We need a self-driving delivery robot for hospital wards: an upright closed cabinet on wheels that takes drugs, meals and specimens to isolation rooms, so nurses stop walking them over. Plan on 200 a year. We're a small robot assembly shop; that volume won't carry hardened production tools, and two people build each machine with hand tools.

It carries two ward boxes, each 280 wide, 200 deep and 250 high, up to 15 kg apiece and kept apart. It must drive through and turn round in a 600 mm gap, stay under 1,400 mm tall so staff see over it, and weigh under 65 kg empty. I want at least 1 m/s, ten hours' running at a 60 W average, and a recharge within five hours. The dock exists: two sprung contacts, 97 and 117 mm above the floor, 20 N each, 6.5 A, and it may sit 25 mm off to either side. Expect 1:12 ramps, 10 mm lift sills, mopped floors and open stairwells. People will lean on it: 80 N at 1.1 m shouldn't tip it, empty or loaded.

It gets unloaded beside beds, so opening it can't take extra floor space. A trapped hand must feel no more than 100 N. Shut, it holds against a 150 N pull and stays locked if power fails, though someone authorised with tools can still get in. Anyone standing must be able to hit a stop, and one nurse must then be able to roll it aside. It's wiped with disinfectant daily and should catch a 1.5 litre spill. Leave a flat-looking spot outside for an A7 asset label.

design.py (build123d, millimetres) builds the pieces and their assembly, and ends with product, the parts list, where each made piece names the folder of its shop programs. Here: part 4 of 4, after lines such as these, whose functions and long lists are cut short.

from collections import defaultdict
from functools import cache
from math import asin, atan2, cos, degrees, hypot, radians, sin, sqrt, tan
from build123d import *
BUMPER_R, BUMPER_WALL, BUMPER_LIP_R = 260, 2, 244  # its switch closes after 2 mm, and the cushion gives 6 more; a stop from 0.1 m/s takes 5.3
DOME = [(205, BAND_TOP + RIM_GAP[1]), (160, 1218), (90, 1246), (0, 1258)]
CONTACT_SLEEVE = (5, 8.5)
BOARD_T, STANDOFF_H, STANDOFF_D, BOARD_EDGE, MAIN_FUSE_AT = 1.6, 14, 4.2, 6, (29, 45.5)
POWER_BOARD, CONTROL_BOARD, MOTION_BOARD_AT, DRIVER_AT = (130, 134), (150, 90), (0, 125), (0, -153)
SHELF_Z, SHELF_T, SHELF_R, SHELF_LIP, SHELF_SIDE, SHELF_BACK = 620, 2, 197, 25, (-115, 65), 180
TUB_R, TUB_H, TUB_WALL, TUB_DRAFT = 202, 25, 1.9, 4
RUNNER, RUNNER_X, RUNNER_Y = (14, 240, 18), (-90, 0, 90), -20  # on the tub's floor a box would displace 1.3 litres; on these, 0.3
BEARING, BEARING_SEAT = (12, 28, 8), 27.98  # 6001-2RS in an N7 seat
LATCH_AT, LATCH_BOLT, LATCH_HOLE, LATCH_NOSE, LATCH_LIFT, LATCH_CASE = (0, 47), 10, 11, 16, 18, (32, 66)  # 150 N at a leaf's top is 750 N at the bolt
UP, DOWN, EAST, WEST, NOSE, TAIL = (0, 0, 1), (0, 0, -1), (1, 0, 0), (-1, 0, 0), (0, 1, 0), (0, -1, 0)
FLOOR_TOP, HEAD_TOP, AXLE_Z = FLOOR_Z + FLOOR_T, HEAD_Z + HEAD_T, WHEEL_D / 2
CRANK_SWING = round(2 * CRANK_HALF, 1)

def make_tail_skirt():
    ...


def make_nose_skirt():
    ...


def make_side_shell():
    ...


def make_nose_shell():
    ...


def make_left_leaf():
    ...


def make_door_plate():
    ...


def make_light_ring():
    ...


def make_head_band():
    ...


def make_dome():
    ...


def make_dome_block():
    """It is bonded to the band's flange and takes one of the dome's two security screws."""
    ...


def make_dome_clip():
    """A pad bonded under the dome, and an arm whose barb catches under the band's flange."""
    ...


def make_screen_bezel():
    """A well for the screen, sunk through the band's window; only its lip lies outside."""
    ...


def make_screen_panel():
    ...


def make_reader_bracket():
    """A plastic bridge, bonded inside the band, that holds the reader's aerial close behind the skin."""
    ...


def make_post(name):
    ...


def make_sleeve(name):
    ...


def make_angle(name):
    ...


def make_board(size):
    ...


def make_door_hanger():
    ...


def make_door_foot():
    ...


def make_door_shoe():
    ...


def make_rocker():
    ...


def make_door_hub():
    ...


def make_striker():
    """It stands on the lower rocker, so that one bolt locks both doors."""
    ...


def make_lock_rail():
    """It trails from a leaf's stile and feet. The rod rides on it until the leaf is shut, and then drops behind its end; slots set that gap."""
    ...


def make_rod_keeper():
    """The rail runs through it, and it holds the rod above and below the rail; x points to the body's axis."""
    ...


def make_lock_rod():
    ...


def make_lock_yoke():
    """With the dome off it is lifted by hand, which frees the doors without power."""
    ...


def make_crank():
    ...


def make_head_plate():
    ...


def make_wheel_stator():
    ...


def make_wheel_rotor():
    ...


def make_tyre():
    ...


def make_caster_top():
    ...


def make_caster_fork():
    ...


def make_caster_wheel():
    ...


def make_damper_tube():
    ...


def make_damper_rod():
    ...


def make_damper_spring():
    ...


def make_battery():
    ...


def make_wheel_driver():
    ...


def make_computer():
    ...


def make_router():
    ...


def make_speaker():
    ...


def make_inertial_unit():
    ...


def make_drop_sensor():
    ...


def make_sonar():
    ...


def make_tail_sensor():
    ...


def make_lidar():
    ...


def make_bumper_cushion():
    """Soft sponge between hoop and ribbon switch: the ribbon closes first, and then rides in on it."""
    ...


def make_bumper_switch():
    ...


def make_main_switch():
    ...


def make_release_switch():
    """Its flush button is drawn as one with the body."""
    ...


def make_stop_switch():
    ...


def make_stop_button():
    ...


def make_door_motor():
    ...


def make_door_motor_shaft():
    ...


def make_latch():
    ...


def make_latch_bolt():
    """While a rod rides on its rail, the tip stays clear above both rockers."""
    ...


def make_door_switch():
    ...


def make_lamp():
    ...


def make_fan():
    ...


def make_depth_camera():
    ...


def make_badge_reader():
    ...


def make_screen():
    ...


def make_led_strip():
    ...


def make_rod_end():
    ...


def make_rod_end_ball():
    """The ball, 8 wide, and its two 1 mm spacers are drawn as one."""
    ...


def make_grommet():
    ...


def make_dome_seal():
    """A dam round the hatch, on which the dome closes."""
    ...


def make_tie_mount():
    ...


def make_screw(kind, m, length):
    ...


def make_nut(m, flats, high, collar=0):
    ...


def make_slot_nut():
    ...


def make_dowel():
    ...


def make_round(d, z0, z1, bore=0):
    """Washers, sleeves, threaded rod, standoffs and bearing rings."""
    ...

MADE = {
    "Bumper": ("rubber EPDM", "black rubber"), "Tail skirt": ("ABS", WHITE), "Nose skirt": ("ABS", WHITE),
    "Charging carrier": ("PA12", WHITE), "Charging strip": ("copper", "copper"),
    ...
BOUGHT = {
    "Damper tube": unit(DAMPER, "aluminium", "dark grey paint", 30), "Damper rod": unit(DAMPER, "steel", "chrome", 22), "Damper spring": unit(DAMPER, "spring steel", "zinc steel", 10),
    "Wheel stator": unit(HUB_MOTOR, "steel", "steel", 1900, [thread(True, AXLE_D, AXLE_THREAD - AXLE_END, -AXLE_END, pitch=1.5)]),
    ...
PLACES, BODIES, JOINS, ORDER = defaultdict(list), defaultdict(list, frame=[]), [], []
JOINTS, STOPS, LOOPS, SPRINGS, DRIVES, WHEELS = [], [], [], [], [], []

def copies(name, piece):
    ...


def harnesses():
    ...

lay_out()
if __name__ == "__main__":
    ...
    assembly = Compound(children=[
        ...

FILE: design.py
        *copies("Door hanger", make_door_hanger()),  # Door hanger
        *copies("Door foot", make_door_foot()),  # Door foot
        *copies("Door shoe", make_door_shoe()),  # Door shoe
        *copies("Rocker", make_rocker()),  # Rocker
        *copies("Door hub", make_door_hub()),  # Door hub
        *copies("Striker", make_striker()),  # Striker
        *copies("Lock rail", make_lock_rail()),  # Lock rail
        *copies("Rod keeper", make_rod_keeper()),  # Rod keeper
        *copies("Lock rod", make_lock_rod()),  # Lock rod
        *copies("Lock yoke", make_lock_yoke()),  # Lock yoke
        *copies("Door plate", make_door_plate()),  # Door plate
        *copies("Middle spacer", make_sleeve("Middle spacer")),  # Middle spacer
        *copies("Left leaf", make_left_leaf()),  # Left leaf
        *copies("Top spacer", make_sleeve("Top spacer")),  # Top spacer
        *copies("Head plate", make_head_plate()),  # Head plate
        *copies("Head post", make_post("Head post")),  # Head post
        *copies("Crank", make_crank()),  # Crank
        *copies("Door board", make_board(CONTROL_BOARD)),  # Door board
        *copies("Reader bracket", make_reader_bracket()),  # Reader bracket
        *copies("Side shell", make_side_shell()),  # Side shell
        *copies("Shell hook", make_angle("Shell hook")),  # Shell hook
        *copies("Shell tab", make_angle("Shell tab")),  # Shell tab
        *copies("Nose shell", make_nose_shell()),  # Nose shell
        *copies("Light ring", make_light_ring()),  # Light ring
        *copies("Head band", make_head_band()),  # Head band
        *copies("Screen bezel", make_screen_bezel()),  # Screen bezel
        *copies("Screen panel", make_screen_panel()),  # Screen panel
        *copies("Dome clip", make_dome_clip()),  # Dome clip
        *copies("Dome block", make_dome_block()),  # Dome block
        *copies("Dome", make_dome()),  # Dome
        *copies("Nose skirt", make_nose_skirt()),  # Nose skirt
        *copies("Tail skirt", make_tail_skirt()),  # Tail skirt
        *copies("Bumper cushion", make_bumper_cushion()),  # Bumper cushion
        *copies("Bumper switch", make_bumper_switch()),  # Bumper switch
        *copies("Tie mount", make_tie_mount()),  # Tie mount
        *copies("Wheel stator", make_wheel_stator()),  # Wheel stator
        *copies("Wheel rotor", make_wheel_rotor()),  # Wheel rotor
        *copies("Tyre", make_tyre()),  # Tyre
        *copies("Damper tube", make_damper_tube()),  # Damper tube
        *copies("Damper rod", make_damper_rod()),  # Damper rod
        *copies("Damper spring", make_damper_spring()),  # Damper spring
        *copies("Standoff", make_round(STANDOFF_D, 0, STANDOFF_H, 3)),  # Standoff
        *copies("Caster top", make_caster_top()),  # Caster top
        *copies("Caster fork", make_caster_fork()),  # Caster fork
        *copies("Caster wheel", make_caster_wheel()),  # Caster wheel
        *copies("Battery", make_battery()),  # Battery
        *copies("Wheel driver", make_wheel_driver()),  # Wheel driver
        *copies("Drop sensor", make_drop_sensor()),  # Drop sensor
        *copies("Nut M3", make_nut(3, 5.5, 2.4)),  # Nut M3
        *copies("Lock nut M3", make_nut(3, 5.5, 2.4, 1.6)),  # Lock nut M3
        *copies("Sonar", make_sonar()),  # Sonar
        *copies("Tail sensor", make_tail_sensor()),  # Tail sensor
        *copies("Inertial unit", make_inertial_unit()),  # Inertial unit
        *copies("Lidar", make_lidar()),  # Lidar
        *copies("Grommet", make_grommet()),  # Grommet
        *copies("Slot nut", make_slot_nut()),  # Slot nut
        *copies("Lamp", make_lamp()),  # Lamp
        *copies("Depth camera", make_depth_camera()),  # Depth camera
        *copies("Lock nut M4", make_nut(4, 7, 3.2, 1.8)),  # Lock nut M4
        *copies("Bearing outer", make_round(BEARING[1], 0, BEARING[2], 17.2)),  # Bearing outer
        *copies("Bearing inner", make_round(17.1, 0, BEARING[2], BEARING[0])),  # Bearing inner
        *copies("Link rod", make_round(5, -66, 0)),  # Link rod
        *copies("Thin nut M5", make_nut(5, 8, 2.5)),  # Thin nut M5
        *copies("Rod end", make_rod_end()),  # Rod end
        *copies("Rod end ball", make_rod_end_ball()),  # Rod end ball
        *copies("Lock nut M5", make_nut(5, 8, 4.7, 1.5)),  # Lock nut M5
        *copies("Door motor", make_door_motor()),  # Door motor
        *copies("Door motor shaft", make_door_motor_shaft()),  # Door motor shaft
        *copies("Door switch", make_door_switch()),  # Door switch
        *copies("Thin nut M8", make_nut(8, 13, 4)),  # Thin nut M8
        *copies("Latch", make_latch()),  # Latch
        *copies("Latch bolt", make_latch_bolt()),  # Latch bolt
        *copies("Thin nut M16", make_nut(16, 24, 8)),  # Thin nut M16
        *copies("Computer", make_computer()),  # Computer
        *copies("Router", make_router()),  # Router
        *copies("Speaker", make_speaker()),  # Speaker
        *copies("Fan", make_fan()),  # Fan
        *copies("Badge reader", make_badge_reader()),  # Badge reader
        *copies("LED strip", make_led_strip()),  # LED strip
        *copies("Screen", make_screen()),  # Screen
        *copies("Stop switch", make_stop_switch()),  # Stop switch
        *copies("Stop button", make_stop_button()),  # Stop button
        *copies("Panel nut", make_nut(22, 25, 4)),  # Panel nut
        *copies("Main switch", make_main_switch()),  # Main switch
        *copies("Release switch", make_release_switch()),  # Release switch
        *copies("Dome seal", make_dome_seal()),  # Dome seal
        *copies("Insert M4", make_round(5, -6, 0, 4)),  # Insert M4
        *copies("Dowel", make_dowel()),  # Dowel
        *copies("Contact sleeve", make_round(CONTACT_SLEEVE[0], 0, CONTACT_SLEEVE[1], 3.2)),  # Contact sleeve
        *copies("Washer M3", make_round(7, 0, 0.5, 3.2)),  # Washer M3
        *copies("Washer M6", make_round(22, 0, 2, 6.6)),  # Washer M6
        *copies("Button screw M6x16", make_screw("Button", 6, 16)),  # Button screw M6x16
        *copies("Cap screw M6x25", make_screw("Cap", 6, 25)),  # Cap screw M6x25
        *copies("Cap screw M6x20", make_screw("Cap", 6, 20)),  # Cap screw M6x20
        *copies("Button screw M6x10", make_screw("Button", 6, 10)),  # Button screw M6x10
        *copies("Button screw M5x8", make_screw("Button", 5, 8)),  # Button screw M5x8
        *copies("Button screw M5x12", make_screw("Button", 5, 12)),  # Button screw M5x12
        *copies("Button screw M3x6", make_screw("Button", 3, 6)),  # Button screw M3x6
        *copies("Sunk screw M3x20", make_screw("Sunk", 3, 20)),  # Sunk screw M3x20
        *copies("Button screw M4x12", make_screw("Button", 4, 12)),  # Button screw M4x12
        *copies("Button screw M3x10", make_screw("Button", 3, 10)),  # Button screw M3x10
        *copies("Trim screw", make_screw("Button", 4, 8)),  # Trim screw
        *copies("Cap screw M3x5", make_screw("Cap", 3, 5)),  # Cap screw M3x5
        *copies("Sunk screw M3x10", make_screw("Sunk", 3, 10)),  # Sunk screw M3x10
        *copies("Button screw M5x16", make_screw("Button", 5, 16)),  # Button screw M5x16
        *copies("Sunk screw M6x16", make_screw("Sunk", 6, 16)),  # Sunk screw M6x16
        *copies("Button screw M4x8", make_screw("Button", 4, 8)),  # Button screw M4x8
        *copies("Button screw M4x10", make_screw("Button", 4, 10)),  # Button screw M4x10
        *copies("Button screw M3x8", make_screw("Button", 3, 8)),  # Button screw M3x8
        *copies("Cap screw M4x16", make_screw("Cap", 4, 16)),  # Cap screw M4x16
        *copies("Button screw M4x16", make_screw("Button", 4, 16)),  # Button screw M4x16
        *copies("Cap screw M4x25", make_screw("Cap", 4, 25)),  # Cap screw M4x25
        *copies("Cap screw M5x25", make_screw("Cap", 5, 25)),  # Cap screw M5x25
        *copies("Set screw M4x8", make_screw("Set", 4, 8)),  # Set screw M4x8
        *copies("Cap screw M5x30", make_screw("Cap", 5, 30)),  # Cap screw M5x30
        *copies("Button screw M4x6", make_screw("Button", 4, 6)),  # Button screw M4x6
        *copies("Cap screw M3x20", make_screw("Cap", 3, 20)),  # Cap screw M3x20
        *copies("Skirt screw", make_screw("Button", 4, 10)),  # Skirt screw
        *copies("Dome screw", make_screw("Button", 4, 10)),  # Dome screw
    ])
    product = {
        "name": "Hospital delivery robot", "yearly": 200,
        "pieces": {name: {"folder": name.lower().replace(" ", "_"), "material": material, "finish": finish} for name, (material, finish) in MADE.items()} | BOUGHT,
        "bodies": BODIES, "joins": JOINS, "joints": JOINTS, "stops": STOPS, "loops": LOOPS, "springs": SPRINGS, "drives": DRIVES, "order": ORDER,
        "rolls": {"along": NOSE, "wheels": WHEELS},  # it also steers and turns on the spot by its two wheels
        "harnesses": harnesses(),
        "tools": [{"on": "Shelf-1", "at": [0, 0, SHELF_Z], "payload_kg": 15}, {"on": "Floor tub-1", "at": [0, 0, FLOOR_TOP + TUB_WALL + RUNNER[2]], "payload_kg": 15}],
        "carries": [{"on": ["Shelf-1"], "newtons": 150}, {"on": ["Floor tub-1"], "newtons": 150}],
        "show": [{"move": {"roll": 600}, "seconds": 1.6}, {"light": True, "move": {"latch": LATCH_LIFT}, "seconds": 0.3},
                 {"move": {"right crank": CRANK_SWING, "left crank": CRANK_SWING}, "seconds": 2}, {"light": True, "seconds": 0.5},
                 {"move": {"right crank": 0, "left crank": 0}, "seconds": 2}, {"move": {"latch": 0}, "seconds": 0.3}, {"move": {"roll": 0}, "seconds": 1.6}],
        "spec": {"size": [2 * BUMPER_R, None, DOME[-1][1]], "grams": 55000, "volts": 25.6, "watts": 60, "run_hours": 10},
    }
